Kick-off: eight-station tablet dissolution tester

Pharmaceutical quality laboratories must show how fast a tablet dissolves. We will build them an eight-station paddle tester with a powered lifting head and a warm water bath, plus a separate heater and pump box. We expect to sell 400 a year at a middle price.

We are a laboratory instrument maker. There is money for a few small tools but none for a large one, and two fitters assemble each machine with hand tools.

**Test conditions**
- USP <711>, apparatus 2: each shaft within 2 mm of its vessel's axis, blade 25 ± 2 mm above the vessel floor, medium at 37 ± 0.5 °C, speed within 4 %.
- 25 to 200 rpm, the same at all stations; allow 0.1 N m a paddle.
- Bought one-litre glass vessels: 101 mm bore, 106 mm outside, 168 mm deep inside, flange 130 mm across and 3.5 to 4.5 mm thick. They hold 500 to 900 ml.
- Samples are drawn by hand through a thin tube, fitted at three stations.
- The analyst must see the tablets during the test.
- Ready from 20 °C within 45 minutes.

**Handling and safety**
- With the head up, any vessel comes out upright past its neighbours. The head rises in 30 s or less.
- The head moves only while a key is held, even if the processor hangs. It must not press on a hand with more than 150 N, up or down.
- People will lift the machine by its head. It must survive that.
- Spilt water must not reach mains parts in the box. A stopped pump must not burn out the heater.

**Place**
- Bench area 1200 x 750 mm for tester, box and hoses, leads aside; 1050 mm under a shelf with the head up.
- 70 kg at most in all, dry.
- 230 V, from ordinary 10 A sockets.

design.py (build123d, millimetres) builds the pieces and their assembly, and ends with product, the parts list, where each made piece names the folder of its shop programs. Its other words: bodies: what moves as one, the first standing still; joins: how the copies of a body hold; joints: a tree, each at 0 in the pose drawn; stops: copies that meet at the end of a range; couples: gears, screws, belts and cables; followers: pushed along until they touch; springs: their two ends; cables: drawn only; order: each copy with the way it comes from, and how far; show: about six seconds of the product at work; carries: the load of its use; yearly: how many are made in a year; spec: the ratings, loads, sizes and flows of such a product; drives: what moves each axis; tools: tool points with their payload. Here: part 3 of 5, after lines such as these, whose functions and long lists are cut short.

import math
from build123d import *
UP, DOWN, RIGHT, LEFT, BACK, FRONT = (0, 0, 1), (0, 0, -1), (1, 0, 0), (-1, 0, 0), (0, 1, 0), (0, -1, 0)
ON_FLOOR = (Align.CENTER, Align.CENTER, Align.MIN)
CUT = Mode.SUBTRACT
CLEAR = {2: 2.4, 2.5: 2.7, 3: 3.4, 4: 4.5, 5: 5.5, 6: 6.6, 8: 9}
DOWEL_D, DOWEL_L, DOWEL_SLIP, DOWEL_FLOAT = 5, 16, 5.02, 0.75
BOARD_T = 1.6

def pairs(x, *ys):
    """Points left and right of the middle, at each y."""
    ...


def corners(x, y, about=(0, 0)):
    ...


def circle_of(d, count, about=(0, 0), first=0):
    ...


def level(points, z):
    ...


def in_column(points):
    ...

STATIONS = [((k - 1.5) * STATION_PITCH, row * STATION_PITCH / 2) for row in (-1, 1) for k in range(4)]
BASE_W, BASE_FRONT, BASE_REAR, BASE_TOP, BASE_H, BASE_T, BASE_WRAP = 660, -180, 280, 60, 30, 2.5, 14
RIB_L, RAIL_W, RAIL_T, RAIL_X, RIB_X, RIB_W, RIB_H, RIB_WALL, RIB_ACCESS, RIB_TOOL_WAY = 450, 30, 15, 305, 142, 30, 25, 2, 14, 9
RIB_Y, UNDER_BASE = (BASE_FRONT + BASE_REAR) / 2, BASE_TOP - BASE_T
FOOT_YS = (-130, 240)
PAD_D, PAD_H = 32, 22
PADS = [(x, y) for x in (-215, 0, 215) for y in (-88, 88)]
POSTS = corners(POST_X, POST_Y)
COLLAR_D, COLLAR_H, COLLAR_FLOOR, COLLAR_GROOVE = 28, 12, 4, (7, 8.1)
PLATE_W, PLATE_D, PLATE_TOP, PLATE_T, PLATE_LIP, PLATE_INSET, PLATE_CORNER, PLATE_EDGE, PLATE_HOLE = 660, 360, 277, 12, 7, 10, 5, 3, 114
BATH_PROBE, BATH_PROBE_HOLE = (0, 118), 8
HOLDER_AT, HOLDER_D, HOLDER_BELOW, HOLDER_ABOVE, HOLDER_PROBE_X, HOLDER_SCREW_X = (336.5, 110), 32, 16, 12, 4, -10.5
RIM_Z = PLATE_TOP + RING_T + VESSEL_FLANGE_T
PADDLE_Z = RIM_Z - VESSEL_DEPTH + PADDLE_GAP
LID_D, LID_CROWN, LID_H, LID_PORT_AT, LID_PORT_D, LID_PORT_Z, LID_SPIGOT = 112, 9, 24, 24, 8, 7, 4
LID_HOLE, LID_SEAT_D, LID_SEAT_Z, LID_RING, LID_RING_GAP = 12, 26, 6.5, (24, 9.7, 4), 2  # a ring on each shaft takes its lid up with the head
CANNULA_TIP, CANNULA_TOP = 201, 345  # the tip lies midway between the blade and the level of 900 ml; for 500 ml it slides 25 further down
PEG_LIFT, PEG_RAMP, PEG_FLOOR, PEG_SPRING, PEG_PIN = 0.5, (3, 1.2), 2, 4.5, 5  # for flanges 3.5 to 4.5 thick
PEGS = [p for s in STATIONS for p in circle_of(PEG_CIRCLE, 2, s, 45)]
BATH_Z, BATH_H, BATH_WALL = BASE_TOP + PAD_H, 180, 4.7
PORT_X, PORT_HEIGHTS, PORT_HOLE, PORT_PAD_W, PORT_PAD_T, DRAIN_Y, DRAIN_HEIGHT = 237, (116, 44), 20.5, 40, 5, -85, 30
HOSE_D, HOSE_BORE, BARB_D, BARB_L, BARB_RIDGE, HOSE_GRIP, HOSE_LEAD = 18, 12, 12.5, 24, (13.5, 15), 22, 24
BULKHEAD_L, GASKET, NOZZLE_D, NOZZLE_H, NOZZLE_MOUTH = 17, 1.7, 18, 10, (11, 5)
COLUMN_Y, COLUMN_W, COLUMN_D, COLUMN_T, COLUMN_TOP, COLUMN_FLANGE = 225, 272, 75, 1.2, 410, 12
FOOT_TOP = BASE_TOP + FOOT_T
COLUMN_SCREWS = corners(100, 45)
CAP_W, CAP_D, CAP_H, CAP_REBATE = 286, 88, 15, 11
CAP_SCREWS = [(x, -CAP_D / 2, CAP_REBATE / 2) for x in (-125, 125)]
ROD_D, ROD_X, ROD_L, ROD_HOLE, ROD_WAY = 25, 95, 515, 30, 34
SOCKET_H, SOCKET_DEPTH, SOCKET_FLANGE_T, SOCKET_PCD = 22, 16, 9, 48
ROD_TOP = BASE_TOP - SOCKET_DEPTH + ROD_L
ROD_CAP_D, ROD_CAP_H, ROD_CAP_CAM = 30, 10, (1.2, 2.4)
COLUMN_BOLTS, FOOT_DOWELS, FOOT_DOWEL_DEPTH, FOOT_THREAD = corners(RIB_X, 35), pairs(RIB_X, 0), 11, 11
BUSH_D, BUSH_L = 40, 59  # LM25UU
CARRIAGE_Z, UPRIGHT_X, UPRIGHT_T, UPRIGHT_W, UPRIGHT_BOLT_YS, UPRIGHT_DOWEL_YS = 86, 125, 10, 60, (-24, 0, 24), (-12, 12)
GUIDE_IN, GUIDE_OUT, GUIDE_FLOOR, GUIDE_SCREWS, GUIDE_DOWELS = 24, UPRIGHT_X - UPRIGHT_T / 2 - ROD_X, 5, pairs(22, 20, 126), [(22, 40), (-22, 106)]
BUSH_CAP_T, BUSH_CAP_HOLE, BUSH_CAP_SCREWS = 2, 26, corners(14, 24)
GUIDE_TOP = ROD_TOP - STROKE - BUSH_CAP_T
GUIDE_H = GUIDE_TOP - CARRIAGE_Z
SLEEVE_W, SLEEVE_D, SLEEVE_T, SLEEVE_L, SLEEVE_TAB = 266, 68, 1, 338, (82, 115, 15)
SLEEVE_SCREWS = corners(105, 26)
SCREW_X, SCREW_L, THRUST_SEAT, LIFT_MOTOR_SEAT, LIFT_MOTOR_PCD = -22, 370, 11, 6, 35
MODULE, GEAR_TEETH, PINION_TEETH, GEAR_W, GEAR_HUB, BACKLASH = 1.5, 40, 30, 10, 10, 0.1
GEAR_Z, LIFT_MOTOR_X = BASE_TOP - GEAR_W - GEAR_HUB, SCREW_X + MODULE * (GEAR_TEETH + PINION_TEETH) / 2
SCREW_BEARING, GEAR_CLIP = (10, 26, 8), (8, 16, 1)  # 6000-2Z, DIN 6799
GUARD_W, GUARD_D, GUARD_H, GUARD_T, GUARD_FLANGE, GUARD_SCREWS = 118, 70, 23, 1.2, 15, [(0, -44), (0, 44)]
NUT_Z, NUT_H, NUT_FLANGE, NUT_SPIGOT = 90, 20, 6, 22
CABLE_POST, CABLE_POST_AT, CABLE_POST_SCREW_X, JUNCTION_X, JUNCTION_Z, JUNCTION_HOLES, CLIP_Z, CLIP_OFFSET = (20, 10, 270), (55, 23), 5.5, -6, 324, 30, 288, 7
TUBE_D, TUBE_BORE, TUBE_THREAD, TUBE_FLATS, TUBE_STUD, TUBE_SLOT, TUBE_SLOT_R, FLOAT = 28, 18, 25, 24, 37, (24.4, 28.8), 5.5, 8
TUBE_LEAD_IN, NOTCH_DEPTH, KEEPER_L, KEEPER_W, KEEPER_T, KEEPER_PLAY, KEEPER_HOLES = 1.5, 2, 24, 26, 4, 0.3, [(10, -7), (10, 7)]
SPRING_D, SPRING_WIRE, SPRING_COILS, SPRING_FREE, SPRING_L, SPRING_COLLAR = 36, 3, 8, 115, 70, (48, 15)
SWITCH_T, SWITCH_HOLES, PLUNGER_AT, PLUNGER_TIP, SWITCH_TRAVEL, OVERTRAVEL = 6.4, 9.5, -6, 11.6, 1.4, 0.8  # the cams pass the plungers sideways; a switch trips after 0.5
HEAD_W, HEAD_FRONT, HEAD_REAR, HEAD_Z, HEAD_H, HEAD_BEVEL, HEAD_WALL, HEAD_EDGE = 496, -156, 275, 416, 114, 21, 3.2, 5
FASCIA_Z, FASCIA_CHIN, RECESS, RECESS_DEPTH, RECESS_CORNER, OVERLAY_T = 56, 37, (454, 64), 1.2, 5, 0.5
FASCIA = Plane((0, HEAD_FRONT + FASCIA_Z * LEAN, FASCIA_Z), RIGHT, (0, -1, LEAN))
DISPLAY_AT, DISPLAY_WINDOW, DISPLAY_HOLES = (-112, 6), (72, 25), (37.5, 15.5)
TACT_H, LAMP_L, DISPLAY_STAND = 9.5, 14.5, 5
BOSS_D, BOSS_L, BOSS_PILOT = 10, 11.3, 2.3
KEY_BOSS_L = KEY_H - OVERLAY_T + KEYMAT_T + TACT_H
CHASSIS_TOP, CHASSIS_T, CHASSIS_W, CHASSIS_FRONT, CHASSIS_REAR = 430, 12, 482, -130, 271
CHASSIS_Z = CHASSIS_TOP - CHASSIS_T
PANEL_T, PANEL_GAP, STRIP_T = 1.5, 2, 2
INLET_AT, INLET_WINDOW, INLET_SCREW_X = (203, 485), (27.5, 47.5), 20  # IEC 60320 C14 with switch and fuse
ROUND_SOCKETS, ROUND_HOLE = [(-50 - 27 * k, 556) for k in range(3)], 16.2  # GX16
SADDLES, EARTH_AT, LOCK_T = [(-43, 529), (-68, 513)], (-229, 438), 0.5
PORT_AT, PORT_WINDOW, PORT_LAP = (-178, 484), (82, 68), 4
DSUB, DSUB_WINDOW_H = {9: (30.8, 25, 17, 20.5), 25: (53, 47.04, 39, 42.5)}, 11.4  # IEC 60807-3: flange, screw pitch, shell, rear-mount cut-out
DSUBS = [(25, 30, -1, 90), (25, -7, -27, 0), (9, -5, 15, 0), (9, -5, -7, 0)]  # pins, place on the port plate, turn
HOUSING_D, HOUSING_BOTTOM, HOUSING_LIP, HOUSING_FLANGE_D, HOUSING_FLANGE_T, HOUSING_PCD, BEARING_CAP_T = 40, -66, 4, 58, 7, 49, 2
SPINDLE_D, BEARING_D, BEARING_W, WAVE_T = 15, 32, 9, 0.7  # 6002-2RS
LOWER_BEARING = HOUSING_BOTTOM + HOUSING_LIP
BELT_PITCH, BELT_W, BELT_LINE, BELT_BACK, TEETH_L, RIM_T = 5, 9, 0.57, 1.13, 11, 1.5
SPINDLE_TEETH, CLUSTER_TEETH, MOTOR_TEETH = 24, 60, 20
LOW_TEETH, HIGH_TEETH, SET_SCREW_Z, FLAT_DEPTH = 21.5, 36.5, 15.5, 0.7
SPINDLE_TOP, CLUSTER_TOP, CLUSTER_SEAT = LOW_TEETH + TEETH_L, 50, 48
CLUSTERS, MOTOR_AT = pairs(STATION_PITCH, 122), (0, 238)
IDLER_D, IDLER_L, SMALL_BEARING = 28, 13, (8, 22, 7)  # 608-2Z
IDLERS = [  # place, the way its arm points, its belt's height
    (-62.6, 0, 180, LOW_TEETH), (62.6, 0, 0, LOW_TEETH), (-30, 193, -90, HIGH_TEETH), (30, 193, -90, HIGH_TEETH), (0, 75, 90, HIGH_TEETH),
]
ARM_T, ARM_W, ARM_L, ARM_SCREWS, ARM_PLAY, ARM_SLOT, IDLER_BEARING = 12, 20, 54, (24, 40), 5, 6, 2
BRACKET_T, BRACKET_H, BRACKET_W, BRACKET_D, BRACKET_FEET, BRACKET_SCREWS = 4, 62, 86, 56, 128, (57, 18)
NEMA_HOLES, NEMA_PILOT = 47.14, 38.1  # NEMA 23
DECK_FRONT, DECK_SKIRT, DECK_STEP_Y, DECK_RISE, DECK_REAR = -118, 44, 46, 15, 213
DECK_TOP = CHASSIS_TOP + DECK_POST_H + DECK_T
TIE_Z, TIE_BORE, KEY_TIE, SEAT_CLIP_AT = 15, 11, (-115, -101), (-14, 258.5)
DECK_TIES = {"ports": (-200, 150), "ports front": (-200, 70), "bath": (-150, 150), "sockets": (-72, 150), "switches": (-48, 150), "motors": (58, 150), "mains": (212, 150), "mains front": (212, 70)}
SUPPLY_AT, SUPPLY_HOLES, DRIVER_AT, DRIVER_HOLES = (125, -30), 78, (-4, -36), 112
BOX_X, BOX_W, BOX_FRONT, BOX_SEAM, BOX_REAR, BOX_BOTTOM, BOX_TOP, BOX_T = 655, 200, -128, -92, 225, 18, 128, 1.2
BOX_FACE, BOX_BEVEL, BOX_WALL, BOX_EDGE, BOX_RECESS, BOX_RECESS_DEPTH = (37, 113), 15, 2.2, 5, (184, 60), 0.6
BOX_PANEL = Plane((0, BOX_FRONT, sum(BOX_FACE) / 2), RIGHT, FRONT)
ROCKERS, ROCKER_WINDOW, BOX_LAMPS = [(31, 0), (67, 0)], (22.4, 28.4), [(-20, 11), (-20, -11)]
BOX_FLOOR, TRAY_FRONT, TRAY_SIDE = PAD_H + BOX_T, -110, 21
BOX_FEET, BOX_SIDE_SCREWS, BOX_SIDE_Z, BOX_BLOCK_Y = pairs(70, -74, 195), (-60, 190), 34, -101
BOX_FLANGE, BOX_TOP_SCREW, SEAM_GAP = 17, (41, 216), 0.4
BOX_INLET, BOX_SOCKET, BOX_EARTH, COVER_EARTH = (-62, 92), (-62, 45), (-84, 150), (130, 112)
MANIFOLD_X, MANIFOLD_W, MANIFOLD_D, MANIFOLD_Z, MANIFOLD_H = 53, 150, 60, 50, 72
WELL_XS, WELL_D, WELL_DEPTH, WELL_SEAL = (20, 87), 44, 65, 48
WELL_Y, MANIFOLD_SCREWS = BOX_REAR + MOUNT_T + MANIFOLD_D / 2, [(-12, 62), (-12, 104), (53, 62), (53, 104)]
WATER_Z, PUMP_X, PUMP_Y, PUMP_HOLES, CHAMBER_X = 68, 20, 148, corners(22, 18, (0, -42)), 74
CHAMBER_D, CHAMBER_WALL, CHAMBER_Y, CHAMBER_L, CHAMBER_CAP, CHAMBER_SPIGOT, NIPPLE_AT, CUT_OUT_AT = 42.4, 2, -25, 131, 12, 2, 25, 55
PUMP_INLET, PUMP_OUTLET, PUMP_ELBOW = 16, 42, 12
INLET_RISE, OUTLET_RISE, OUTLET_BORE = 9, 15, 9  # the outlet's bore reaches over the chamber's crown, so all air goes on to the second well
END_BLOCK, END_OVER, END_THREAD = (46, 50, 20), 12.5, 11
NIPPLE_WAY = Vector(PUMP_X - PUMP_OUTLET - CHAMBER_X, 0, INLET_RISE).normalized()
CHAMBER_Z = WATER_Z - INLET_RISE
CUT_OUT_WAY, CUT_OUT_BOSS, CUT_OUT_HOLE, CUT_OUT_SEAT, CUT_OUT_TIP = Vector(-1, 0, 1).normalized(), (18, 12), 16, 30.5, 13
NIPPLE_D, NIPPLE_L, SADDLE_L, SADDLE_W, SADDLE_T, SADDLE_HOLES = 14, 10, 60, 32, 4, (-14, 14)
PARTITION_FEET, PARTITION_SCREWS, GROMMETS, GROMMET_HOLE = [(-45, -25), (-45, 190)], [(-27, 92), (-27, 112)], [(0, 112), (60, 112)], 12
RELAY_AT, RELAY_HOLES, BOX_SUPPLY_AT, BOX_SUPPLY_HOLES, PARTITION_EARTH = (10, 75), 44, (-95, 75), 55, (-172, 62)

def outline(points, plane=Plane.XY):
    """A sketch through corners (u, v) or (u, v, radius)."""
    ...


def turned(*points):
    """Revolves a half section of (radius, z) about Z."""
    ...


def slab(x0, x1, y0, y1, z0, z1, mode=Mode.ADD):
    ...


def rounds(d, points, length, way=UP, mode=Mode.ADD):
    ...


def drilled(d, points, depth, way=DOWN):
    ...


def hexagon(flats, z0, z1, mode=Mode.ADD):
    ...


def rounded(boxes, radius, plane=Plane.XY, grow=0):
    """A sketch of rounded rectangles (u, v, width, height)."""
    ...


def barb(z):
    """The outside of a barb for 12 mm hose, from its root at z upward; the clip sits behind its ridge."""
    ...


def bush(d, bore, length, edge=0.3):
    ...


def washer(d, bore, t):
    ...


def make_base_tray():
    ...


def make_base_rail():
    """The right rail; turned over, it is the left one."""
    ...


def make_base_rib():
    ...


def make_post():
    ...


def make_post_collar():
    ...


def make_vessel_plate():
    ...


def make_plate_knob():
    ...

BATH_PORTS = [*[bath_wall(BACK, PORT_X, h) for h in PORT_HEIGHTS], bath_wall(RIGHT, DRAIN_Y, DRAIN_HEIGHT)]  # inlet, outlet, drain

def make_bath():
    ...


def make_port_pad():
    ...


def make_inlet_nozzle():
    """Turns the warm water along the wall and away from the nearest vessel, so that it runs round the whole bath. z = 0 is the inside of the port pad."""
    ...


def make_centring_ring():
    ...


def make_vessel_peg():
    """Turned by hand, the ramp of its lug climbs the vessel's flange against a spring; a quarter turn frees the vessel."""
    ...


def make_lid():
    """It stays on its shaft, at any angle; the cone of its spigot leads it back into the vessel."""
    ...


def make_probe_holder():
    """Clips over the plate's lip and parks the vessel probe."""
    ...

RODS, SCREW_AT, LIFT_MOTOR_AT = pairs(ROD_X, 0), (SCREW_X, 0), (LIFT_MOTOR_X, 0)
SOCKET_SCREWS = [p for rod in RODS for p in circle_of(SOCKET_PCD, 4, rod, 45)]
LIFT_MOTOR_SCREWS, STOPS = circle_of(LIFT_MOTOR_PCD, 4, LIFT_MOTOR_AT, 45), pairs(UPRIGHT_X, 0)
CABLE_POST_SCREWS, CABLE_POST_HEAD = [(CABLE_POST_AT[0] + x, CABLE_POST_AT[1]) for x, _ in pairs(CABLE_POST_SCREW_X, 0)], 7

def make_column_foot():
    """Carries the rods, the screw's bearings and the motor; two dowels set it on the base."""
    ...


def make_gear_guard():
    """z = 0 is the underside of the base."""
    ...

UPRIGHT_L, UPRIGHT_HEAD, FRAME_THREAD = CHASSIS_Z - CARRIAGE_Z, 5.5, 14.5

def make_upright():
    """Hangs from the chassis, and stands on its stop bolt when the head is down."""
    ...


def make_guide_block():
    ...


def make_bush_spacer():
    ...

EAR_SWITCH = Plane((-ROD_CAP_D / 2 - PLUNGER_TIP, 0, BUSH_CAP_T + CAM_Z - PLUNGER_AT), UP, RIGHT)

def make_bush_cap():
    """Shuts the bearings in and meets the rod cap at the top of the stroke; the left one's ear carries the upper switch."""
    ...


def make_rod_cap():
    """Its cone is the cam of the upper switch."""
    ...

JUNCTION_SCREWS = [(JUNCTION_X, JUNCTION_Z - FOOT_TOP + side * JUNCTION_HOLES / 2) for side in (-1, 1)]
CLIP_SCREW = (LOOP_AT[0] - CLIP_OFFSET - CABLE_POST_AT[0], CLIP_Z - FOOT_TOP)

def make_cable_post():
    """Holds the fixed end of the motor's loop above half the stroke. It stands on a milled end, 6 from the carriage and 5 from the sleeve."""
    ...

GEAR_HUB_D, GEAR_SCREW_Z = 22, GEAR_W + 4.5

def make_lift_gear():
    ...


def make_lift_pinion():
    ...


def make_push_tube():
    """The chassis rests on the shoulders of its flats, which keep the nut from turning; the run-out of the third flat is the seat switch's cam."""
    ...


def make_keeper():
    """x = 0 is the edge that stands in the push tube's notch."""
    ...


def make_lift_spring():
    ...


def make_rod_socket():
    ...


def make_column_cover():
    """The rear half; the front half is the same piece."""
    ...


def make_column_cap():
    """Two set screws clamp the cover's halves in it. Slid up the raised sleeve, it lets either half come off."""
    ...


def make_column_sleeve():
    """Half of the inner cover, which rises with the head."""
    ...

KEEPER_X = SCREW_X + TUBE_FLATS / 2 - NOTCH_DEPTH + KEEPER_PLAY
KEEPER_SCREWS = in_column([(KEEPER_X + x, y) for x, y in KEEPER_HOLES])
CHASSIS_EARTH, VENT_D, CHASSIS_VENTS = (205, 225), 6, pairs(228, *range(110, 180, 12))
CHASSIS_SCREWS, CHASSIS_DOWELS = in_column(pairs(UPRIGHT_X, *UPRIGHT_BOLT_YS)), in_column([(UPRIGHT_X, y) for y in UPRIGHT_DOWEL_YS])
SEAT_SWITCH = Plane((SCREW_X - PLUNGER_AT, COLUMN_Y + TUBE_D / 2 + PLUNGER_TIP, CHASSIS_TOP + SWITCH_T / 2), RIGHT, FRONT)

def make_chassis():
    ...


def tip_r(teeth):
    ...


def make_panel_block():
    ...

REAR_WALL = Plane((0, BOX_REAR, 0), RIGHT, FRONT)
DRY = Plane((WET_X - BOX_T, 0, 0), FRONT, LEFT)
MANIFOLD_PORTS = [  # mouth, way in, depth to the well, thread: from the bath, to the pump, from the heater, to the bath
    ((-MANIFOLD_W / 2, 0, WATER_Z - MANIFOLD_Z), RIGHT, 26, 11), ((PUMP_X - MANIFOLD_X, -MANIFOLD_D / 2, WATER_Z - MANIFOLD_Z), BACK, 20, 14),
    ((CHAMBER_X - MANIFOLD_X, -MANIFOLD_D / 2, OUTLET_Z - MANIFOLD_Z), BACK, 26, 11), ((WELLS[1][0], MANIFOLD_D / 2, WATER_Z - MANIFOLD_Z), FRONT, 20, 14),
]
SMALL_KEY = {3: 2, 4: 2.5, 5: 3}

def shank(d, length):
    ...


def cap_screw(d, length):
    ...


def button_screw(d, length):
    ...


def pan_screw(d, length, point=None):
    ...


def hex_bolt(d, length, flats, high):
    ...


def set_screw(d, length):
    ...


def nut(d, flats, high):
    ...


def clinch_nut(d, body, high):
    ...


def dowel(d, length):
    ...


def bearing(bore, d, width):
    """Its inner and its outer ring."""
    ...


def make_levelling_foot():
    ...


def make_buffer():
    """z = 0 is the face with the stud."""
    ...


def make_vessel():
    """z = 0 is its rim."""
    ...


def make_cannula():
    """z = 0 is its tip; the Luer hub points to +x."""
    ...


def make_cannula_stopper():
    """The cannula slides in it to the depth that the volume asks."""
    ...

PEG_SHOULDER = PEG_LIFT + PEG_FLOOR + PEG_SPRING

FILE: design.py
def make_peg_screw():
    """z = 0 is the shoulder that seats on the plate."""
    with BuildPart() as screw:
        turned(*shank(4, 6.5), (2, 0), (PEG_PIN / 2, 0), (PEG_PIN / 2, PEG_SHOULDER), (4.25, PEG_SHOULDER), (4.25, PEG_SHOULDER + 2.5, 0.5), (0, PEG_SHOULDER + 2.5))
        hexagon(SMALL_KEY[4], PEG_SHOULDER + 0.5, PEG_SHOULDER + 2.5, CUT)
    return screw.part


def make_bath_probe():
    with BuildPart() as probe:
        turned((0, -150), (2, -150), (2, -10), (BATH_PROBE_HOLE / 2 - 0.1, -10), (BATH_PROBE_HOLE / 2 - 0.1, 0), (10, 0), (10, 8, 2), (4, 8), (4, 30), (0, 30))
    return probe.part


def make_vessel_probe():
    with BuildPart() as probe:
        turned((0, -120), (1.5, -120), (1.5, 0), (6, 0), (6, 4, 1), (3.5, 4), (3.5, 12, 1), (0, 12))
    return probe.part


def make_bulkhead():
    """z = 0 is the face that its gasket lies on."""
    with BuildPart() as fitting:
        turned((4.5, -GASKET - 3), (14, -GASKET - 3), (14, -GASKET), (10, -GASKET), (10, BULKHEAD_L), *barb(BULKHEAD_L), (4.5, BULKHEAD_L + BARB_L))
    return fitting.part


BARB_HEX, BARB_THREAD = 7, 10


def make_hose_barb():
    with BuildPart() as fitting:
        turned((4.5, -BARB_THREAD), (8, -BARB_THREAD), (8, 0), (4.5, 0))
        hexagon(19, 0, BARB_HEX)
        turned((4.5, BARB_HEX), *barb(BARB_HEX), (4.5, BARB_HEX + BARB_L))
        drilled(9, [(0, 0, 0)], BARB_HEX, UP)
    return fitting.part


COUPLING_L = 30


def make_coupling():
    with BuildPart() as coupling:
        half = [*barb(COUPLING_L), (4.5, COUPLING_L + BARB_L)]
        turned(*[(r, -z) for r, z in half[::-1]], (9, -COUPLING_L), (9, -14), (11, -12), (11, 8), (13, 8), (13, 16), (9.5, 16), (9.5, COUPLING_L), *half)
        slab(-7, 7, 8, 17, 6, 18)  # thumb latch
    return coupling.part


def make_drain_plug():
    with BuildPart() as plug:
        turned((0, -18), (7, -18), (7, -9), (10, -9), (10, 0), *barb(0), (0, BARB_L))
    return plug.part


def make_hose_clip():
    with BuildPart() as clip:
        turned((HOSE_D / 2, -4), (HOSE_D / 2 + 0.7, -4), (HOSE_D / 2 + 0.7, 4), (HOSE_D / 2, 4))
        slab(-6, 6, HOSE_D / 2 + 0.2, HOSE_D / 2 + 6, -3.5, 3.5)
    return clip.part


def hose(start, via, end, lead=True):
    """From one barb to another, each a plane whose z runs out along it, in arcs round the corners between; without a lead the barbs point at these."""
    ends = [[port.origin + port.z_dir * s - start.origin for s in (BARB_L - HOSE_GRIP, BARB_L + HOSE_LEAD)] for port in (start, end)]
    between = [Vector(p) - start.origin for p in via]
    spots = [*ends[0], *between, *ends[1][::-1]] if lead else [ends[0][0], *between, ends[1][0]]
    with BuildPart() as part:
        with BuildLine() as path:
            here = spots[0]
            for before, corner, after in zip(spots, spots[1:], spots[2:]):
                reach = (0.49 if lead else 0.62) * min((corner - before).length, (after - corner).length)
                come, leave = (corner - before).normalized(), (after - corner).normalized()
                Line(here, corner - come * reach)
                here = corner + leave * reach
                TangentArc(corner - come * reach, here, tangent=come)
            Line(here, spots[-1])
        with BuildSketch(Plane(spots[0], z_dir=start.z_dir)):
            Circle(HOSE_D / 2)
            Circle(HOSE_BORE / 2, mode=CUT)
        sweep(path=path.wire())
    return part.part


def make_guide_rod():
    with BuildPart() as rod:
        r = ROD_D / 2 - 0.01
        turned((0, -ROD_L), (r - 1, -ROD_L), (r, 1 - ROD_L), (r, -1), (r - 1, 0), (0, 0))
        drilled(8, [(0, 0, 0)], 20)
        drilled(8, [(0, 0, -ROD_L)], 20, UP)
    return rod.part


SCREW_SHOULDER = BASE_TOP + THRUST_SEAT + 9


def make_lead_screw():
    """z = 0 is its shoulder; a clip under the gear holds it down."""
    seat, flat, (groove, _, t) = GEAR_Z - SCREW_SHOULDER, GEAR_Z + GEAR_SCREW_Z - SCREW_SHOULDER, GEAR_CLIP
    with BuildPart() as screw:
        turned((0, seat - 4), (4.5, seat - 4), (5, seat - 3.5), (5, seat - t - 0.05), (groove / 2, seat - t - 0.05), (groove / 2, seat), (5, seat), (5, 0), (8, 0), (8, SCREW_L - 2), (6, SCREW_L), (0, SCREW_L))
        slab(-5, 5, -5, FLAT_DEPTH - 5, flat - 4, flat + 4, CUT)
    return screw.part


def make_gear_clip():
    groove, d, t = GEAR_CLIP
    with BuildPart() as clip:
        turned((groove / 2, 0), (d / 2, 0), (d / 2, t), (groove / 2, t))
        slab(0, d, -0.42 * groove, 0.42 * groove, 0, t, CUT)
    return clip.part


def make_spring_collar():
    """Slit; where it is clamped sets the spring's share of the head's weight."""
    d, h = SPRING_COLLAR
    with BuildPart() as collar:
        add(bush(d, TUBE_D, h, 0.5))
        slab(0, d, -0.8, 0.8, 0, h, CUT)
        rounds(6, [(19, -8, h / 2)], 16, BACK)  # its screw
    return collar.part


def make_lead_nut():
    with BuildPart() as part:
        turned((8.1, 0), (24, 0), (24, NUT_FLANGE), (16, NUT_FLANGE), (16, NUT_H), (11, NUT_H), (11, NUT_H + NUT_SPIGOT), (8.1, NUT_H + NUT_SPIGOT))
    return part.part


def motor_shaft(out, inside):
    """8 mm, with a flat; z = 0 is the motor's face."""
    with BuildPart() as shaft:
        turned((0, -out), (3.5, -out), (4, 0.5 - out), (4, inside), (0, inside))
        slab(-4, 4, -4, FLAT_DEPTH - 4, -out, -4, CUT)
    return shaft.part


LIFT_MOTOR_L, LIFT_BRAKE_L, STIR_MOTOR_L, ENCODER_L = 150, 30, 56, 18


def make_lift_motor():
    """Its brake is the upper end."""
    brake = LIFT_MOTOR_L - LIFT_BRAKE_L
    with BuildPart() as motor:
        turned((4.05, -2), (12.5, -2), (12.5, 0), (21, 0), (21, 45), (20, 45), (20, 48), (21, 48), (21, brake), (20, brake), (20, brake + 2), (21, brake + 2), (21, LIFT_MOTOR_L, 2), (0, LIFT_MOTOR_L), (0, 30), (4.05, 30))
        drilled(4, level(circle_of(LIFT_MOTOR_PCD, 4, first=45), 0), 8, UP)
        for y in (-12, 12):
            slab(-2.4, 2.4, y - 0.4, y + 0.4, LIFT_MOTOR_L, LIFT_MOTOR_L + 6)
        rounds(5, [(12, 0, LIFT_MOTOR_L)], 6)  # the brake's lead
    return motor.part


def make_stirrer_motor():
    holes = corners(NEMA_HOLES / 2, NEMA_HOLES / 2)
    with BuildPart() as motor:
        extrude(rounded([(0, 0, 56.4, 56.4)], 4), STIR_MOTOR_L)
        extrude(rounded([(1.2 * x, 1.2 * y, 19, 19) for x, y in holes], 4, Plane.XY.offset(5)), STIR_MOTOR_L, mode=CUT)
        rounds(NEMA_PILOT, [(0, 0, 0)], 1.6, DOWN)
        rounds(42, [(0, 0, STIR_MOTOR_L)], ENCODER_L)
        drilled(5, level(holes, 0), 5, UP)
        drilled(8.1, [(0, 0, -1.6)], STIR_MOTOR_L + 1.6, UP)
        slab(-8, 8, -34, -28, 40, 50)  # winding plug
        slab(-7, 7, -26, -19, STIR_MOTOR_L + 3, STIR_MOTOR_L + 11)  # encoder plug
    return motor.part


def make_limit_switch():
    """z = 0 is the line of its holes; the plunger points up."""
    with BuildPart() as switch:
        slab(-10, 10, -SWITCH_T / 2, SWITCH_T / 2, -2.5, 7.5)
        drilled(4.1, [(PLUNGER_AT, 0, 7.5)], 4.5 + OVERTRAVEL)
        drilled(2.3, [(side * SWITCH_HOLES / 2, -SWITCH_T / 2, 0) for side in (-1, 1)], SWITCH_T, BACK)
        for z in (0, 5):
            slab(10, 14, -1.4, 1.4, z - 0.3, z + 0.3)
    return switch.part


def make_switch_plunger():
    """As its cam presses it, in the frame of its switch."""
    with BuildPart() as plunger:
        rounds(4, [(PLUNGER_AT, 0, 3)], PLUNGER_TIP - 5)
        with Locations((PLUNGER_AT, 0, PLUNGER_TIP - 2)):
            Sphere(2)
    return plunger.part


def make_cable_clip():
    """z = 0 is the face that it is screwed to; the cable runs along y."""
    with BuildPart() as clip:
        slab(-CLIP_OFFSET, 4, -4, 4, 0, 2)
        slab(-CLIP_OFFSET - 3.7, 3.7 - CLIP_OFFSET, -4, 4, 0, 6.7)
        drilled(5, [(-CLIP_OFFSET, -4, 3)], 8, BACK)
        drilled(3.2, [(0, 0, 0)], 2, UP)
    return clip.part

def grommet(t):
    """z = 0 to the sheet's thickness is its groove; the tapered lip goes through the hole."""
    r = GROMMET_HOLE / 2
    with BuildPart() as part:
        turned((4, -2), (r - 0.5, -2), (r + 0.8, -0.6), (r + 0.8, 0), (r, 0), (r, t), (r + 1.5, t), (r + 1.5, t + 2, 1), (4, t + 2))
    return part.part


def make_junction():
    with BuildPart() as block:
        slab(-19, 19, -8, 8, 0, 4)
        slab(-11, 11, -8, 8, 4, 13)
        drilled(3.2, level(pairs(JUNCTION_HOLES / 2, 0), 0), 4, UP)
    return block.part


def belt_path(wheels):
    """For each wheel (x, y, pitch radius, negative behind the belt): the angles at which the belt comes and leaves."""
    leaves = [math.atan2(b[1] - a[1], b[0] - a[0]) - math.acos((a[2] - b[2]) / math.dist(a[:2], b[:2])) for a, b in zip(wheels, wheels[1:] + wheels[:1])]
    return [(come, come + (leave - come) % math.copysign(2 * math.pi, w[2])) for w, come, leave in zip(wheels, leaves[-1:] + leaves, leaves)]


def belt(wheels):
    with BuildPart() as part:
        with BuildSketch():
            for out, mode in ((BELT_BACK, Mode.ADD), (-BELT_LINE, CUT)):
                arcs = [[(x + (r + out) * math.cos(a), y + (r + out) * math.sin(a)) for a in (come, (come + leave) / 2, leave)] for (x, y, r), (come, leave) in zip(wheels, belt_path(wheels))]
                with BuildLine():
                    for arc, after in zip(arcs, arcs[1:] + arcs[:1]):
                        ThreePointArc(*arc)
                        Line(arc[2], after[0])
                make_face(mode=mode)
        extrude(amount=BELT_W / 2, both=True)
    return part.part


def wheel(at, teeth=None):
    return (*at[:2], tip_r(teeth) + BELT_LINE if teeth else -IDLER_D / 2 - BELT_BACK)


SPINDLE_WHEELS = [*[wheel(at, SPINDLE_TEETH) for at in (STATIONS[2], STATIONS[3], STATIONS[7], CLUSTERS[1], STATIONS[6])], wheel(IDLERS[1])]
MOTOR_WHEELS = [wheel(CLUSTERS[1], CLUSTER_TEETH), wheel(IDLERS[3]), wheel(MOTOR_AT, MOTOR_TEETH), wheel(IDLERS[2]), wheel(CLUSTERS[0], CLUSTER_TEETH), wheel(IDLERS[4])]


def deck_post(high):
    with BuildPart() as post:
        hexagon(7, 0, high)
        rounds(4, [(0, 0, 0)], 6, DOWN)
        drilled(4, [(0, 0, high)], 9)
    return post.part


def supply(length, width, high, holes):
    """An enclosed supply, its terminals at the +x end."""
    with BuildPart() as unit:
        slab(-length / 2, length / 2, -width / 2, width / 2, 0, high)
        slab(length / 2 - 14, length / 2, -width / 2, width / 2, 6, high, CUT)
        slab(length / 2 - 12, length / 2 - 1, -0.4 * width, 0.4 * width, 6, 18)
        drilled(3, level(pairs(holes / 2, 0), 0), 6, UP)
    return unit.part


def make_stepper_driver():
    with BuildPart() as unit:
        slab(-37, 37, -59, 59, 0, 3)
        slab(-37, 26, -51, 51, 3, 34)
        slab(26, 37, -46, 46, 3, 20)  # plug-in terminals
        drilled(CLEAR[4], [(0, side * DRIVER_HOLES / 2, 0) for side in (-1, 1)], 3, UP)
    return unit.part


def make_display():
    """z = 0 is the key board's face."""
    holes = level(corners(*DISPLAY_HOLES), 0)
    with BuildPart() as display:
        rounds(4.5, holes, DISPLAY_STAND)
        slab(-40, 40, -18, 18, DISPLAY_STAND, DISPLAY_STAND + BOARD_T)
        extrude(rounded([(0, 0, *DISPLAY_WINDOW)], 1.6, Plane.XY.offset(DISPLAY_STAND + BOARD_T), -0.4), 7.4)
        drilled(2.5, holes, DISPLAY_STAND + BOARD_T, UP)
    return display.part


def make_tact_switch():
    with BuildPart() as switch:
        slab(-3, 3, -3, 3, 0, 3.6)
        rounds(3.4, [(0, 0, 0)], TACT_H)
    return switch.part


def make_lamp():
    with BuildPart() as lamp:
        turned((0, 0), (2.2, 0), (2.2, 9.8), (1.5, 9.8), (1.5, LAMP_L, 1.3), (0, LAMP_L))
    return lamp.part


INLET_SOCKET = (0, -12, 24.5, 16.5)


def make_mains_inlet():
    """z = 0 is the panel's outside."""
    with BuildPart() as inlet:
        extrude(outline([(24.5, 0, 3), (14, 29, 3), (-14, 29, 3), (-24.5, 0, 3), (-14, -29, 3), (14, -29, 3)]), 3, UP)
        extrude(rounded([(0, 0, *INLET_WINDOW)], 1, grow=-0.2), -22)
        extrude(rounded([INLET_SOCKET], 2, Plane.XY.offset(3)), -17, mode=CUT)
        slab(-9, 9, 11, 23, 3, 6)  # switch
        slab(-11, 11, -1, 7, 3, 4)  # fuse drawer
        for x in (-7, 0, 7):
            slab(x - 0.4, x + 0.4, -2.4, 2.4, -29, -22)
        drilled(CLEAR[3], level(pairs(INLET_SCREW_X, 0), 0), 3, UP)
    return inlet.part


def make_mains_plug():
    """IEC 60320 C13."""
    x, y, w, h = INLET_SOCKET
    with BuildPart() as plug:
        extrude(rounded([INLET_SOCKET], 2, Plane.XY.offset(3), 0.02), -16)
        extrude(rounded([(x, y, w + 4, h + 4)], 4, Plane.XY.offset(3)), 26, taper=4)
        rounds(11, [(x, y, 29)], 12)
    return plug.part


def round_socket(pins):
    with BuildPart() as socket:
        turned((0, -13), (4.5, -13), (4.5, -8), (8, -8), (8, 0), (9.5, 0), (9.5, 2), (8, 2), (8, 9), (6.5, 9), (6.5, 2.5), (0, 2.5))
        rounds(1.5, level(circle_of(7, pins, first=90 + 180 / pins), 2.5), 6)
    return socket.part


def make_round_plug():
    with BuildPart() as plug:
        turned((0, 9), (8, 9), (8, 3), (9.3, 3), (9.3, 14), (7.5, 14), (7.5, 26), (4.5, 34), (0, 34))
    return plug.part


def d_sub(pins):
    """z = 0 is the back of the port plate."""
    flange, screws, shell, _ = DSUB[pins]
    with BuildPart() as socket:
        slab(-flange / 2, flange / 2, -6.25, 6.25, -5, 0)
        slab(-shell / 2, shell / 2, -5, 5, -12, -5)
        extrude(outline([(shell / 2, 4.1, 2), (-shell / 2, 4.1, 2), (1.4 - shell / 2, -4.1, 2), (shell / 2 - 1.4, -4.1, 2)]), 6, UP)
        drilled(1.2, [((k - (pins - 1) / 2) * 1.385, 1.42 * (-1) ** k, 6) for k in range(pins)], 2)
        drilled(3, level(pairs(screws / 2, 0), 0), 5)
    return socket.part


def make_jack():
    with BuildPart() as jack:
        turned((0, -16), (3, -16), (3, -9), (4, -9), (4, 0), (5.5, 0), (5.5, 2), (1.8, 2), (1.8, -8), (0, -8))
    return jack.part


def make_gland():
    with BuildPart() as gland:
        turned((0, -8), (6, -8), (6, 5.5), (8.4, 5.5), (8.4, 16), (6, 22), (0, 22))
        hexagon(15, 0, 3.5)
        drilled(6.5, [(0, 0, -8)], 30, UP)
    return gland.part


def make_tie_mount():
    """With its tie; the leads run along y."""
    with BuildPart() as mount:
        slab(-5, 5, -7, 7, 0, TIE_Z - TIE_BORE / 2 - 0.5)
        rounds(TIE_BORE + 2.4, [(0, -2.4, TIE_Z)], 4.8, BACK)
        drilled(TIE_BORE, [(0, -7, TIE_Z)], 14, BACK)
        drilled(3, [(0, 0, 0)], 7.5, UP)
    return mount.part


def make_earth_lug():
    with BuildPart() as lug:
        rounds(8, [(0, 0, 0)], 1)
        slab(0, 9, -2, 2, 0, 1)
        slab(8, 16, -2, 2, 0, 4)
        drilled(4.3, [(0, 0, 0)], 1, UP)
    return lug.part


ROCKER_FACE = (18, 24)


def make_rocker_body():
    w, h, wall = ROCKER_WINDOW[0] / 2 - 0.2, ROCKER_WINDOW[1] / 2 - 0.2, BOX_WALL - BOX_RECESS_DEPTH + OVERLAY_T
    with BuildPart() as body:
        extrude(rounded([(0, 0, 25.5, 32)], 1.5), 2.5)
        extrude(rounded([(0, 0, 2 * w, 2 * h)], 1.6), -20)
        extrude(outline([(h + 0.7, -wall), (h, -wall - 6), (-h, -wall - 6), (-h - 0.7, -wall)], Plane.YZ), 5, both=True)  # catches
        extrude(rounded([(0, 0, *ROCKER_FACE)], 1, Plane.XY.offset(2.5), 0.2), -6.5, mode=CUT)
        for x, y in corners(5, 6):
            slab(x - 3.1, x + 3.1, y - 0.4, y + 0.4, -28, -20)
    return body.part


def make_rocker():
    w, h = ROCKER_FACE
    with BuildPart() as rocker:
        with BuildSketch(Plane.YZ):
            Polygon((h / 2, -3), (h / 2, 3), (0, 4.5), (-h / 2, 8.5), (-h / 2, 0), align=None)
            Circle(h / 2, mode=Mode.INTERSECT)
            Circle(3.9)
        extrude(amount=w / 2 + 0.15, both=True)
    return rocker.part


def make_pump():
    """z is its axis, toward the inlet; y points down. The outlet's elbow points back along the motor."""
    floor = WATER_Z - BOX_FLOOR
    with BuildPart() as pump:
        turned((0, -80), (25, -80, 3), (25, -15), (30, -15), (30, 15, 3), (8, 15), (8, PUMP_INLET), *barb(PUMP_INLET), (0, PUMP_INLET + BARB_L))
        rounds(16, [(0, 0, 0)], PUMP_OUTLET, LEFT)
        revolve(outline([(0, -10), (9, -10, 3), (9, PUMP_ELBOW), *barb(PUMP_ELBOW), (0, PUMP_ELBOW + BARB_L)], Plane((-PUMP_OUTLET, 0, 0), RIGHT, BACK)), Axis((-PUMP_OUTLET, 0, 0), UP))
        slab(-28, 28, floor - 8, floor, -66, -18)
        slab(-10, 10, 20, floor, -66, -18)
        drilled(44, [(0, 0, -8)], 16, UP)
        drilled(16.2, [(0, 0, 0)], 45)
        drilled(9, [(0, 0, 0)], PUMP_INLET + BARB_L, UP)
        drilled(10, [(0, 0, 0)], PUMP_OUTLET, LEFT)
        drilled(9, [(-PUMP_OUTLET, 0, 6)], PUMP_ELBOW + BARB_L + 6)
        drilled(4, [(x, floor, z) for x, z in PUMP_HOLES], 7, FRONT)
    return pump.part


def make_pump_rotor():
    with BuildPart() as rotor:
        turned((0, -45), (8, -45), (8, -7), (20, -7), (20, -5), (0, -5))
        with Locations((0, 0, -5)), PolarLocations(13, 6):
            Box(13, 1.6, 9, align=ON_FLOOR)
    return rotor.part


HEATER_HEX = 10


def make_heater():
    """z = 0 is the face that seats; the element points down."""
    with BuildPart() as heater:
        hexagon(41, 0, HEATER_HEX)
        turned((0, -12), (15, -12), (15, 0), (16, 0), (16, 26, 3), (0, 26))
        with BuildLine() as path:
            Line((8, 0, -12), (8, 0, -124))
            ThreePointArc((8, 0, -124), (0, 0, -132), (-8, 0, -124))
            Line((-8, 0, -124), (-8, 0, -12))
        with BuildSketch(Plane.XY.offset(-12)):
            with Locations((8, 0)):
                Circle(4)
        sweep(path=path.wire())
    return heater.part


FLOW_SWITCH_L = 40


def make_flow_switch():
    with BuildPart() as switch:
        turned((0, -10), (8, -10), (8, 0), (11, 0), (11, FLOW_SWITCH_L), *barb(FLOW_SWITCH_L), (0, FLOW_SWITCH_L + BARB_L))
        hexagon(24, 0, 8)
        slab(-6, 6, -17, -9, 12, 36)  # reed contact
        drilled(9, [(0, 0, -10)], FLOW_SWITCH_L + BARB_L + 10, UP)
    return switch.part


CUT_OUT_LEADS, CUT_OUT_H = pairs(4.5, 0), 19


def make_cut_out():
    """z = 0 is the face that seats; the probe points down."""
    tip = CUT_OUT_TIP - CUT_OUT_SEAT
    with BuildPart() as cut_out:
        turned((0, tip), (4, tip, 1), (4, -10), (5, -10), (5, 0), (7.8, 0), (7.8, CUT_OUT_H - 5), (0, CUT_OUT_H - 5))
        hexagon(17, 0, 5)
        rounds(4.5, level(CUT_OUT_LEADS, CUT_OUT_H - 5), 5)  # the potted ends of its leads
    return cut_out.part


def make_relay():
    with BuildPart() as relay:
        slab(-23, 23, -29, 29, 0, 26)
        for x in (-17, -9, 9, 17):
            slab(x - 2.5, x + 2.5, -29, 29, 4, 22, CUT)
        slab(-22, 22, -28, 28, 26, 48)
        drilled(4, [(0, side * RELAY_HOLES / 2, 0) for side in (-1, 1)], 7, UP)
    return relay.part


# ---------------------------------------------------------------- places


def heading(origin, way, x=None):
    """A plane whose z runs along the way, with x level."""
    way = Vector(way).normalized()
    return Plane(tuple(origin), x or (Vector(UP).cross(way) if abs(way.Z) < 0.99 else RIGHT), way)


def over(plane, points, height=0, flip=False):
    return [plane.location * Pos(u, v, height) * Rot(180 * flip, 0, 0) for u, v in points]


def deck_level(points, height=0, flip=False):
    """Places above the chassis top."""
    return over(Plane.XY, points, CHASSIS_TOP + height, flip)


def in_box(plane):
    return Plane(plane.origin + Vector(BOX_X, 0, 0), plane.x_dir, plane.z_dir)


def set_screw_place(at, z, shaft_d):
    return heading((at[0], at[1] - shaft_d / 2 + FLAT_DEPTH - 6, z), FRONT).location


FLOOR, BOX = Plane.XY, Plane((BOX_X, 0, 0))
COLUMN = Plane((0, COLUMN_Y, 0))
FACE = Plane(FASCIA.origin + Vector(0, 0, HEAD_Z), FASCIA.x_dir, FASCIA.z_dir)
PANEL = Plane((0, CHASSIS_REAR + PANEL_T, 0), RIGHT, FRONT)  # its z points into the head
PORTS = Plane(PANEL.from_local_coords((*PORT_AT, PANEL_T)), RIGHT, FRONT)
SIDES = [COLUMN.location * Rot(0, 0, turn) for turn in (0, 180)]
UPPER_SWITCH = Plane(SIDES[1] * Pos(ROD_X, 0, GUIDE_TOP) * EAR_SWITCH.location)
POST_FACE = Plane((CABLE_POST_AT[0], COLUMN_Y + CABLE_POST_AT[1] - CABLE_POST[1] / 2, FOOT_TOP), RIGHT, FRONT)
BOX_FACE_PLANE, BOX_BACK, BOX_DRY = in_box(BOX_PANEL), in_box(REAR_WALL), in_box(DRY)
KEY_BOARD_FACE, BOX_BOARD_FACE = -RECESS_DEPTH - KEY_BOSS_L, -BOX_WALL - BOSS_L
SCREW_AXIS, LIFT_MOTOR_AXIS = in_column([SCREW_AT, LIFT_MOTOR_AT])
LIFT_MOTOR_Z = BASE_TOP + LIFT_MOTOR_SEAT
MOTOR_Z, MANIFOLD_TOP = CHASSIS_TOP + BRACKET_H, MANIFOLD_Z + MANIFOLD_H
MANIFOLD_AT = Vector(BOX_X + MANIFOLD_X, WELL_Y, MANIFOLD_Z)
WELL_PLACES = [(x, WELL_Y) for x in WELL_XS]
LID_TURNS, SAMPLED = [90] * 7 + [180], {2: -1, 6: 1, 8: 1}  # stations with a cannula, and its port
LIDS = [Pos(*at, RIM_Z) * Rot(0, 0, turn) for at, turn in zip(STATIONS, LID_TURNS)]
CANNULAS = [tuple((LIDS[k - 1] * Pos(LID_PORT_AT, side * LID_PORT_AT)).position)[:2] for k, side in SAMPLED.items()]
OUTWARD = Rot(0, 180, 0)
SEAT_CLIP = Pos(*SEAT_CLIP_AT, CHASSIS_TOP) * Rot(0, 0, -90)
TIES = {
    **{name: PANEL.location * Pos(*at, PANEL_T) * Rot(0, 0, turn) for name, at, turn in zip(("upper panel", "lower panel"), SADDLES, (90, 180))},
    **{name: Pos(*at, DECK_TOP + DECK_RISE) for name, at in DECK_TIES.items()},
    "keys": Pos(*KEY_TIE, DECK_TOP) * Rot(0, 0, 90),
}
INLETS = [PANEL.location * Pos(*INLET_AT) * OUTWARD, BOX_BACK.location * Pos(*BOX_INLET) * OUTWARD * Rot(0, 0, 180)]
SOCKETS = [*[PANEL.location * Pos(*at) * OUTWARD for at in ROUND_SOCKETS], BOX_BACK.location * Pos(*BOX_SOCKET) * OUTWARD]
PROBE_PLUG = heading((-270, 318, 9.3), RIGHT)  # for the middle socket; its lead of 1200 reaches every vessel with the head raised
EARTH_STUDS = [PANEL.location * Pos(*EARTH_AT, PANEL_T), Pos(BOX_X + BOX_EARTH[0], BOX_EARTH[1], BOX_FLOOR) * Rot(0, 0, 90),
               heading((BOX_X - BOX_W / 2 + BOX_T, *COVER_EARTH), RIGHT, BACK).location, BOX_DRY.location * Pos(*PARTITION_EARTH)]
CHAMBER_AT = Vector(BOX_X + CHAMBER_X, CHAMBER_Y, CHAMBER_Z)
HEATER = heading(CHAMBER_AT + Vector(0, -CHAMBER_CAP, 0), FRONT, UP)
FLOW_SWITCH = heading(CHAMBER_AT + Vector(0, CHAMBER_L - CHAMBER_SPIGOT + END_BLOCK[2], OUTLET_RISE), BACK, RIGHT)
NIPPLE = heading(CHAMBER_AT + Vector(0, NIPPLE_AT, 0) + NIPPLE_WAY * CHAMBER_D / 2, NIPPLE_WAY)
CUT_OUT = heading(CHAMBER_AT + Vector(0, CUT_OUT_AT, 0) + CUT_OUT_WAY * CUT_OUT_SEAT, CUT_OUT_WAY, BACK)
PUMP = heading((BOX_X + PUMP_X, PUMP_Y, WATER_Z), BACK, RIGHT)

# The water runs from the bath's outlet through the first well, pump, heater, flow switch and second well back to the bath's inlet
BULKHEADS = [heading(port.origin + Vector(0, 0, BATH_Z) - port.z_dir * seat, port.z_dir) for port, seat in zip(BATH_PORTS, (0, BATH_WALL, BATH_WALL))]
BARBS = [heading(MANIFOLD_AT + Vector(mouth), -Vector(way)) for mouth, way, *_ in MANIFOLD_PORTS]
COUPLINGS = [heading((408, 335, 48), (0.93, 0.2, -0.3)), heading((420, 264, 42), (0.96, 0.02, -0.28))]
DRAIN_PLUG = heading((352, 226, 10.5), (1, -0.2, 0))
coupling_end = lambda k, side: heading(COUPLINGS[k].origin + COUPLINGS[k].z_dir * side * COUPLING_L, COUPLINGS[k].z_dir * side)
HOSES = {  # barb, the corners between, barb
    "Inlet hose": (BULKHEADS[0].offset(BULKHEAD_L), [(248, 250, 178), (280, 296, 128)], coupling_end(0, -1)),
    "Return hose": (coupling_end(0, 1), [(580, 378, 14), (680, 392, 32), (736, 384, 58)], BARBS[3].offset(BARB_HEX)),
    "Outlet hose": (BULKHEADS[1].offset(BULKHEAD_L), [(253, 236, 106), (296, 258, 86)], coupling_end(1, -1)),
    "Suction hose": (coupling_end(1, 1), [(538, 261, 34)], BARBS[0].offset(BARB_HEX)),
    "Drain hose": (BULKHEADS[2].offset(BULKHEAD_L), [(372, -110, 72), (420, -118, 28), (478, -92, 10.5), (520, -14, 10.5), (518, 92, 10.5), (472, 184, 10.5)], DRAIN_PLUG),
    "Pump hose": (heading(PUMP.origin + Vector(-PUMP_OUTLET, -PUMP_ELBOW, 0), FRONT), [(PUMP.origin.X - PUMP_OUTLET, CHAMBER_Y + NIPPLE_AT, WATER_Z)], NIPPLE.offset(NIPPLE_L), False),
    "Link hose": (PUMP.offset(PUMP_INLET), [], BARBS[1].offset(BARB_HEX), False),
}
HOSE_ENDS = [*[port for start, _, end, *_ in HOSES.values() for port in (start, end)], FLOW_SWITCH.offset(FLOW_SWITCH_L), BARBS[2].offset(BARB_HEX)]


def laid_hose(name):
    return Pos(HOSES[name][0].origin) * hose(*HOSES[name])


def each(places, piece):
    return [place * piece for place in places]


if __name__ == "__main__":
    under_rail = UNDER_BASE - RAIL_T
    uprights, guides = [[side * Pos(x, 0, CARRIAGE_Z) for side in SIDES] for x in (UPRIGHT_X, ROD_X)]
    bush_caps = [guide * Pos(0, 0, GUIDE_H) for guide in guides]
    switches = [SEAT_SWITCH.location, UPPER_SWITCH.location]
    pinion = Pos(*LIFT_MOTOR_AXIS) * Rot(0, 0, 180 / PINION_TEETH)
    earths = [Pos(*CHASSIS_EARTH, CHASSIS_TOP) * Rot(0, 0, 180), *EARTH_STUDS]
    paddles = [place * Rot(0, 0, 90) for place in over(FLOOR, STATIONS, PADDLE_Z)]
    spindle_bearings = [place for s in STATIONS for z in (LOWER_BEARING, HOUSING_FLANGE_T - BEARING_W) for place in deck_level([s], z)]
    cluster_bearings = [place for c in CLUSTERS for z in (LOW_TEETH, CLUSTER_SEAT - SMALL_BEARING[2]) for place in deck_level([c], z)]
    idlers = [Pos(x, y, CHASSIS_TOP + z) for x, y, _, z in IDLERS]
    small_bearings = cluster_bearings + [place * Pos(0, 0, IDLER_BEARING) for place in idlers]
    idler_screws = [place * Pos(0, 0, IDLER_BEARING + SMALL_BEARING[2]) for place in idlers]
    arms = [Pos(x, y, CHASSIS_TOP) * Rot(0, 0, turn) for x, y, turn, _ in IDLERS]
    d_subs = [PORTS.location * Pos(x, y, PANEL_T) * OUTWARD * Rot(0, 0, turn) for _, x, y, turn in DSUBS]
    rockers = over(BOX_FACE_PLANE, ROCKERS, OVERLAY_T - BOX_RECESS_DEPTH)
    tray_sides = [heading((BOX_X + side * BOX_W / 2, y, BOX_SIDE_Z), (side, 0, 0)).location for y in BOX_SIDE_SCREWS for side in (-1, 1)]
    big_inner, big_outer = bearing(SPINDLE_D, BEARING_D, BEARING_W)
    small_inner, small_outer = bearing(*SMALL_BEARING)
    screw_inner, screw_outer = bearing(*SCREW_BEARING)
    buffer, lamp, panel_block, rocker, rocker_body = make_buffer(), make_lamp(), make_panel_block(), make_rocker(), make_rocker_body()
    round_plug = make_round_plug()
    assembly = Compound(children=[
        Pos(0, 0, BASE_TOP) * make_base_tray(),  # Base tray-1
        *each([Pos(RAIL_X, RIB_Y, UNDER_BASE), Pos(-RAIL_X, RIB_Y, under_rail) * Rot(0, 180, 0)], make_base_rail()),  # Base rail
        *each(over(FLOOR, pairs(RIB_X, RIB_Y), UNDER_BASE - RIB_H / 2), make_base_rib()),  # Base rib
        *each(over(FLOOR, pairs(RAIL_X, *FOOT_YS)), make_levelling_foot()),  # Levelling foot
        *each(over(FLOOR, pairs(RAIL_X, *FOOT_YS), under_rail, True), nut(10, 16, 5)),  # Foot nut
        *each(over(FLOOR, PADS, BASE_TOP) + over(BOX, BOX_FEET, PAD_H, True), buffer),  # Rubber pad
        *each(over(FLOOR, PADS, UNDER_BASE, True) + over(BOX, BOX_FEET, BOX_FLOOR), nut(6, 10, 5.2)),  # Pad nut
        *each(over(FLOOR, POSTS, BASE_TOP), make_post_collar()),  # Post collar
        *each(over(FLOOR, POSTS, BASE_TOP + COLLAR_FLOOR), make_post()),  # Post
        *each(over(FLOOR, POSTS, under_rail, True), cap_screw(8, 30)),  # Post screw
        Pos(0, 0, BATH_Z) * make_bath(),  # Bath-1
        Pos(0, 0, BATH_Z) * BATH_PORTS[1].location * make_port_pad(),  # Port pad-1
        BULKHEADS[0].location * make_inlet_nozzle(),  # Inlet nozzle-1
        *each([port.location for port in BULKHEADS[1:]], make_bulkhead()),  # Bulkhead
        *each([port.offset(-GASKET).location for port in BULKHEADS], washer(28, 20, 2)),  # Bulkhead gasket
        *each([port.offset(grip).location for port, grip in zip(BULKHEADS, (PORT_PAD_T, BATH_WALL + PORT_PAD_T, BATH_WALL))], nut(20, 26, 6)),  # Bulkhead nut
        Pos(0, 0, PLATE_TOP) * make_vessel_plate(),  # Vessel plate-1
        *each(over(FLOOR, POSTS, PLATE_TOP), make_plate_knob()),  # Plate knob
        *each(over(FLOOR, STATIONS, PLATE_TOP), make_centring_ring()),  # Centring ring
        *each(over(FLOOR, STATIONS, RIM_Z), make_vessel()),  # Vessel
        *each([Pos(*at, PLATE_TOP + PEG_LIFT) * Rot(0, 0, 45 + 180 * k) for k, at in enumerate(PEGS)], make_vessel_peg()),  # Vessel peg
        *each(over(FLOOR, PEGS, PLATE_TOP + PEG_LIFT + PEG_FLOOR), washer(8, PEG_PIN + 0.3, PEG_SPRING)),  # Peg washer
        *each(over(FLOOR, PEGS, PLATE_TOP), make_peg_screw()),  # Peg screw
        *each(LIDS, make_lid()),  # Lid
        *each(over(FLOOR, STATIONS, RIM_Z + LID_SEAT_Z - LID_RING_GAP - LID_RING[2]), bush(*LID_RING, 0.8)),  # Lid ring
        *each(over(FLOOR, CANNULAS, RIM_Z + LID_PORT_Z), make_cannula_stopper()),  # Cannula stopper
        *each(over(FLOOR, CANNULAS, CANNULA_TIP), make_cannula()),  # Sampling cannula
        Pos(*BATH_PROBE, PLATE_TOP) * make_bath_probe(),  # Bath probe-1
        Pos(*HOLDER_AT, PLATE_TOP) * make_probe_holder(),  # Probe holder-1
        Pos(HOLDER_AT[0] + HOLDER_SCREW_X, HOLDER_AT[1], PLATE_TOP - PLATE_LIP - 8) * Rot(180, 0, 0) * set_screw(4, 8),  # Holder screw-1
        Pos(HOLDER_AT[0] + HOLDER_PROBE_X, HOLDER_AT[1], PLATE_TOP + HOLDER_ABOVE) * make_vessel_probe(),  # Vessel probe-1
        Pos(0, COLUMN_Y, BASE_TOP) * make_column_foot(),  # Column foot-1
        *each(over(COLUMN, FOOT_DOWELS, BASE_TOP + FOOT_DOWEL_DEPTH - DOWEL_L)
              + [place * Pos(GUIDE_OUT - DOWEL_L / 2, y, z) * Rot(0, 90, 0) for place in guides for y, z in GUIDE_DOWELS]
              + [place * Pos(0, y, UPRIGHT_L - DOWEL_L / 2) for place in uprights for y in UPRIGHT_DOWEL_YS], dowel(DOWEL_D, DOWEL_L)),  # Dowel
        *each(over(COLUMN, COLUMN_BOLTS, UNDER_BASE - RIB_WALL, True), cap_screw(6, 14)),  # Column bolt
        *each(over(COLUMN, RODS, ROD_TOP), make_guide_rod()),  # Guide rod
        *each(over(COLUMN, RODS, BASE_TOP, True), make_rod_socket()),  # Rod socket
        *each(over(COLUMN, SOCKET_SCREWS, BASE_TOP - SOCKET_FLANGE_T, True), cap_screw(5, 16)),  # Socket screw
        *each(over(COLUMN, RODS, ROD_TOP), make_rod_cap()),  # Rod cap
        *each(over(COLUMN, RODS, BASE_TOP - SOCKET_H, True) + over(COLUMN, RODS, ROD_TOP + ROD_CAP_H), cap_screw(8, 20)),  # Rod screw
        *each(over(COLUMN, STOPS, CARRIAGE_Z - 4), hex_bolt(6, 16, 10, 4)),  # Stop bolt
        *each(over(COLUMN, STOPS, FOOT_TOP), nut(6, 10, 3)),  # Stop nut
        Pos(*SCREW_AXIS, BASE_TOP) * screw_inner,  # Screw bearing inner ring-1

        Pos(*SCREW_AXIS, BASE_TOP) * screw_outer,  # Screw bearing outer ring-1
        Pos(*SCREW_AXIS, BASE_TOP + THRUST_SEAT) * washer(24, 11, 6),  # Thrust bearing seat-1
        Pos(*SCREW_AXIS, SCREW_SHOULDER - 3) * washer(23.8, 10, 3),  # Thrust bearing washer-1
        Pos(*SCREW_AXIS, SCREW_SHOULDER) * make_lead_screw(),  # Lead screw-1
        Pos(*SCREW_AXIS, NUT_Z) * make_lead_nut(),  # Lead nut-1
        Pos(*SCREW_AXIS, GEAR_Z) * make_lift_gear(),  # Lift gear-1
        Pos(*SCREW_AXIS, GEAR_Z - GEAR_CLIP[2]) * make_gear_clip(),  # Gear clip-1
        pinion * Pos(0, 0, GEAR_Z) * make_lift_pinion(),  # Lift pinion-1
        Pos(*LIFT_MOTOR_AXIS, LIFT_MOTOR_Z) * make_lift_motor(),  # Lift motor-1
        pinion * Pos(0, 0, LIFT_MOTOR_Z) * motor_shaft(25, 30),  # Lift motor shaft-1
        *each(over(COLUMN, LIFT_MOTOR_SCREWS, BASE_TOP, True), button_screw(4, 12)),  # Lift motor screw
        Pos(0, COLUMN_Y, UNDER_BASE) * make_gear_guard(),  # Gear guard-1
        *each(over(COLUMN, GUARD_SCREWS, UNDER_BASE - GUARD_T, True), pan_screw(3, 10)),  # Guard screw
        COLUMN.location * Pos(*CABLE_POST_AT, FOOT_TOP) * make_cable_post(),  # Cable post-1
        *each(over(COLUMN, CABLE_POST_SCREWS, BASE_TOP + CABLE_POST_HEAD, True), cap_screw(4, 16)),  # Cable post screw
        POST_FACE.location * Pos(JUNCTION_X, JUNCTION_Z - FOOT_TOP) * Rot(0, 0, 90) * make_junction(),  # Junction block-1
        *each([POST_FACE.location * Pos(*CLIP_SCREW) * Rot(0, 0, 180), SEAT_CLIP], make_cable_clip()),  # Cable clip
        *each(over(POST_FACE, JUNCTION_SCREWS, 4) + over(POST_FACE, [CLIP_SCREW], 2) + over(COLUMN, COLUMN_SCREWS, FOOT_TOP + COLUMN_T), pan_screw(3, 8)),  # Column screw
        *each(uprights, make_upright()),  # Upright
        *each(guides, make_guide_block()),  # Guide block
        *each([place * Pos(UPRIGHT_T / 2 - UPRIGHT_HEAD, y, z) * Rot(0, 90, 0) for place in uprights for y, z in GUIDE_SCREWS], cap_screw(5, 16)),  # Frame screw
        *each([place * Pos(0, 0, z) for place in guides for z in (GUIDE_FLOOR, GUIDE_H - BUSH_L)], bush(BUSH_D, ROD_D, BUSH_L, 0.8)),  # Linear bearing
        *each([place * Pos(0, 0, GUIDE_FLOOR + BUSH_L) for place in guides], make_bush_spacer()),  # Bush spacer
        *each(bush_caps, make_bush_cap()),  # Bush cap
        *each([place * Pos(x, y, BUSH_CAP_T) for place in bush_caps for x, y in BUSH_CAP_SCREWS], button_screw(4, 8)),  # Bush cap screw
        *each(deck_level(CHASSIS_SCREWS), cap_screw(5, 25)),  # Chassis screw
        Pos(KEEPER_X, COLUMN_Y, CHASSIS_TOP) * make_keeper(),  # Keeper-1
        *each(deck_level(KEEPER_SCREWS, KEEPER_T), cap_screw(4, 10)),  # Keeper screw
        *each(switches, make_limit_switch()),  # Limit switch
        *each([switches[0], switches[1] * Pos(0, 0, SWITCH_TRAVEL)], make_switch_plunger()),  # Switch plunger
        *each([place * Pos(x, SWITCH_T / 2) * Rot(-90, 0, 0) for place in switches for x, _ in pairs(SWITCH_HOLES / 2, 0)], cap_screw(2, 10)),  # Switch screw
        *each([side * Pos(0, 0, FOOT_TOP) for side in SIDES], make_column_cover()),  # Column cover
        Pos(0, COLUMN_Y, COLUMN_TOP - CAP_REBATE) * make_column_cap(),  # Column cap-1
        *each([heading((x, COLUMN_Y - COLUMN_D / 2 - 6, COLUMN_TOP - CAP_REBATE + z), FRONT).location for x, _, z in CAP_SCREWS], set_screw(3, 6)),  # Cap screw
        Pos(*SCREW_AXIS, NUT_Z + NUT_H) * make_push_tube(),  # Push tube-1
        Pos(*SCREW_AXIS, CHASSIS_Z - SPRING_L - SPRING_COLLAR[1]) * make_spring_collar(),  # Spring collar-1
        Pos(*SCREW_AXIS, CHASSIS_Z - SPRING_L) * make_lift_spring(),  # Lift spring-1
        *each([side * Pos(0, 0, CHASSIS_Z) for side in SIDES], make_column_sleeve()),  # Column sleeve
        *each(over(COLUMN, SLEEVE_SCREWS, CHASSIS_Z - SLEEVE_T, True) + [place * Pos(0, 0, -2 * BOX_T) * OUTWARD for place in tray_sides]
              + over(BOX, [BOX_TOP_SCREW], BOX_TOP - 2 * BOX_T, True) + over(BOX, PARTITION_FEET, BOX_FLOOR + BOX_T) + over(BOX_BACK, PARTITION_SCREWS, 2 * BOX_T), clinch_nut(3, 6.3, 1.5)),  # Clinch nut
        *each(over(COLUMN, SLEEVE_SCREWS, CHASSIS_TOP), cap_screw(3, 16)),  # Sleeve screw
        Pos(0, 0, CHASSIS_TOP) * make_chassis(),  # Chassis-1
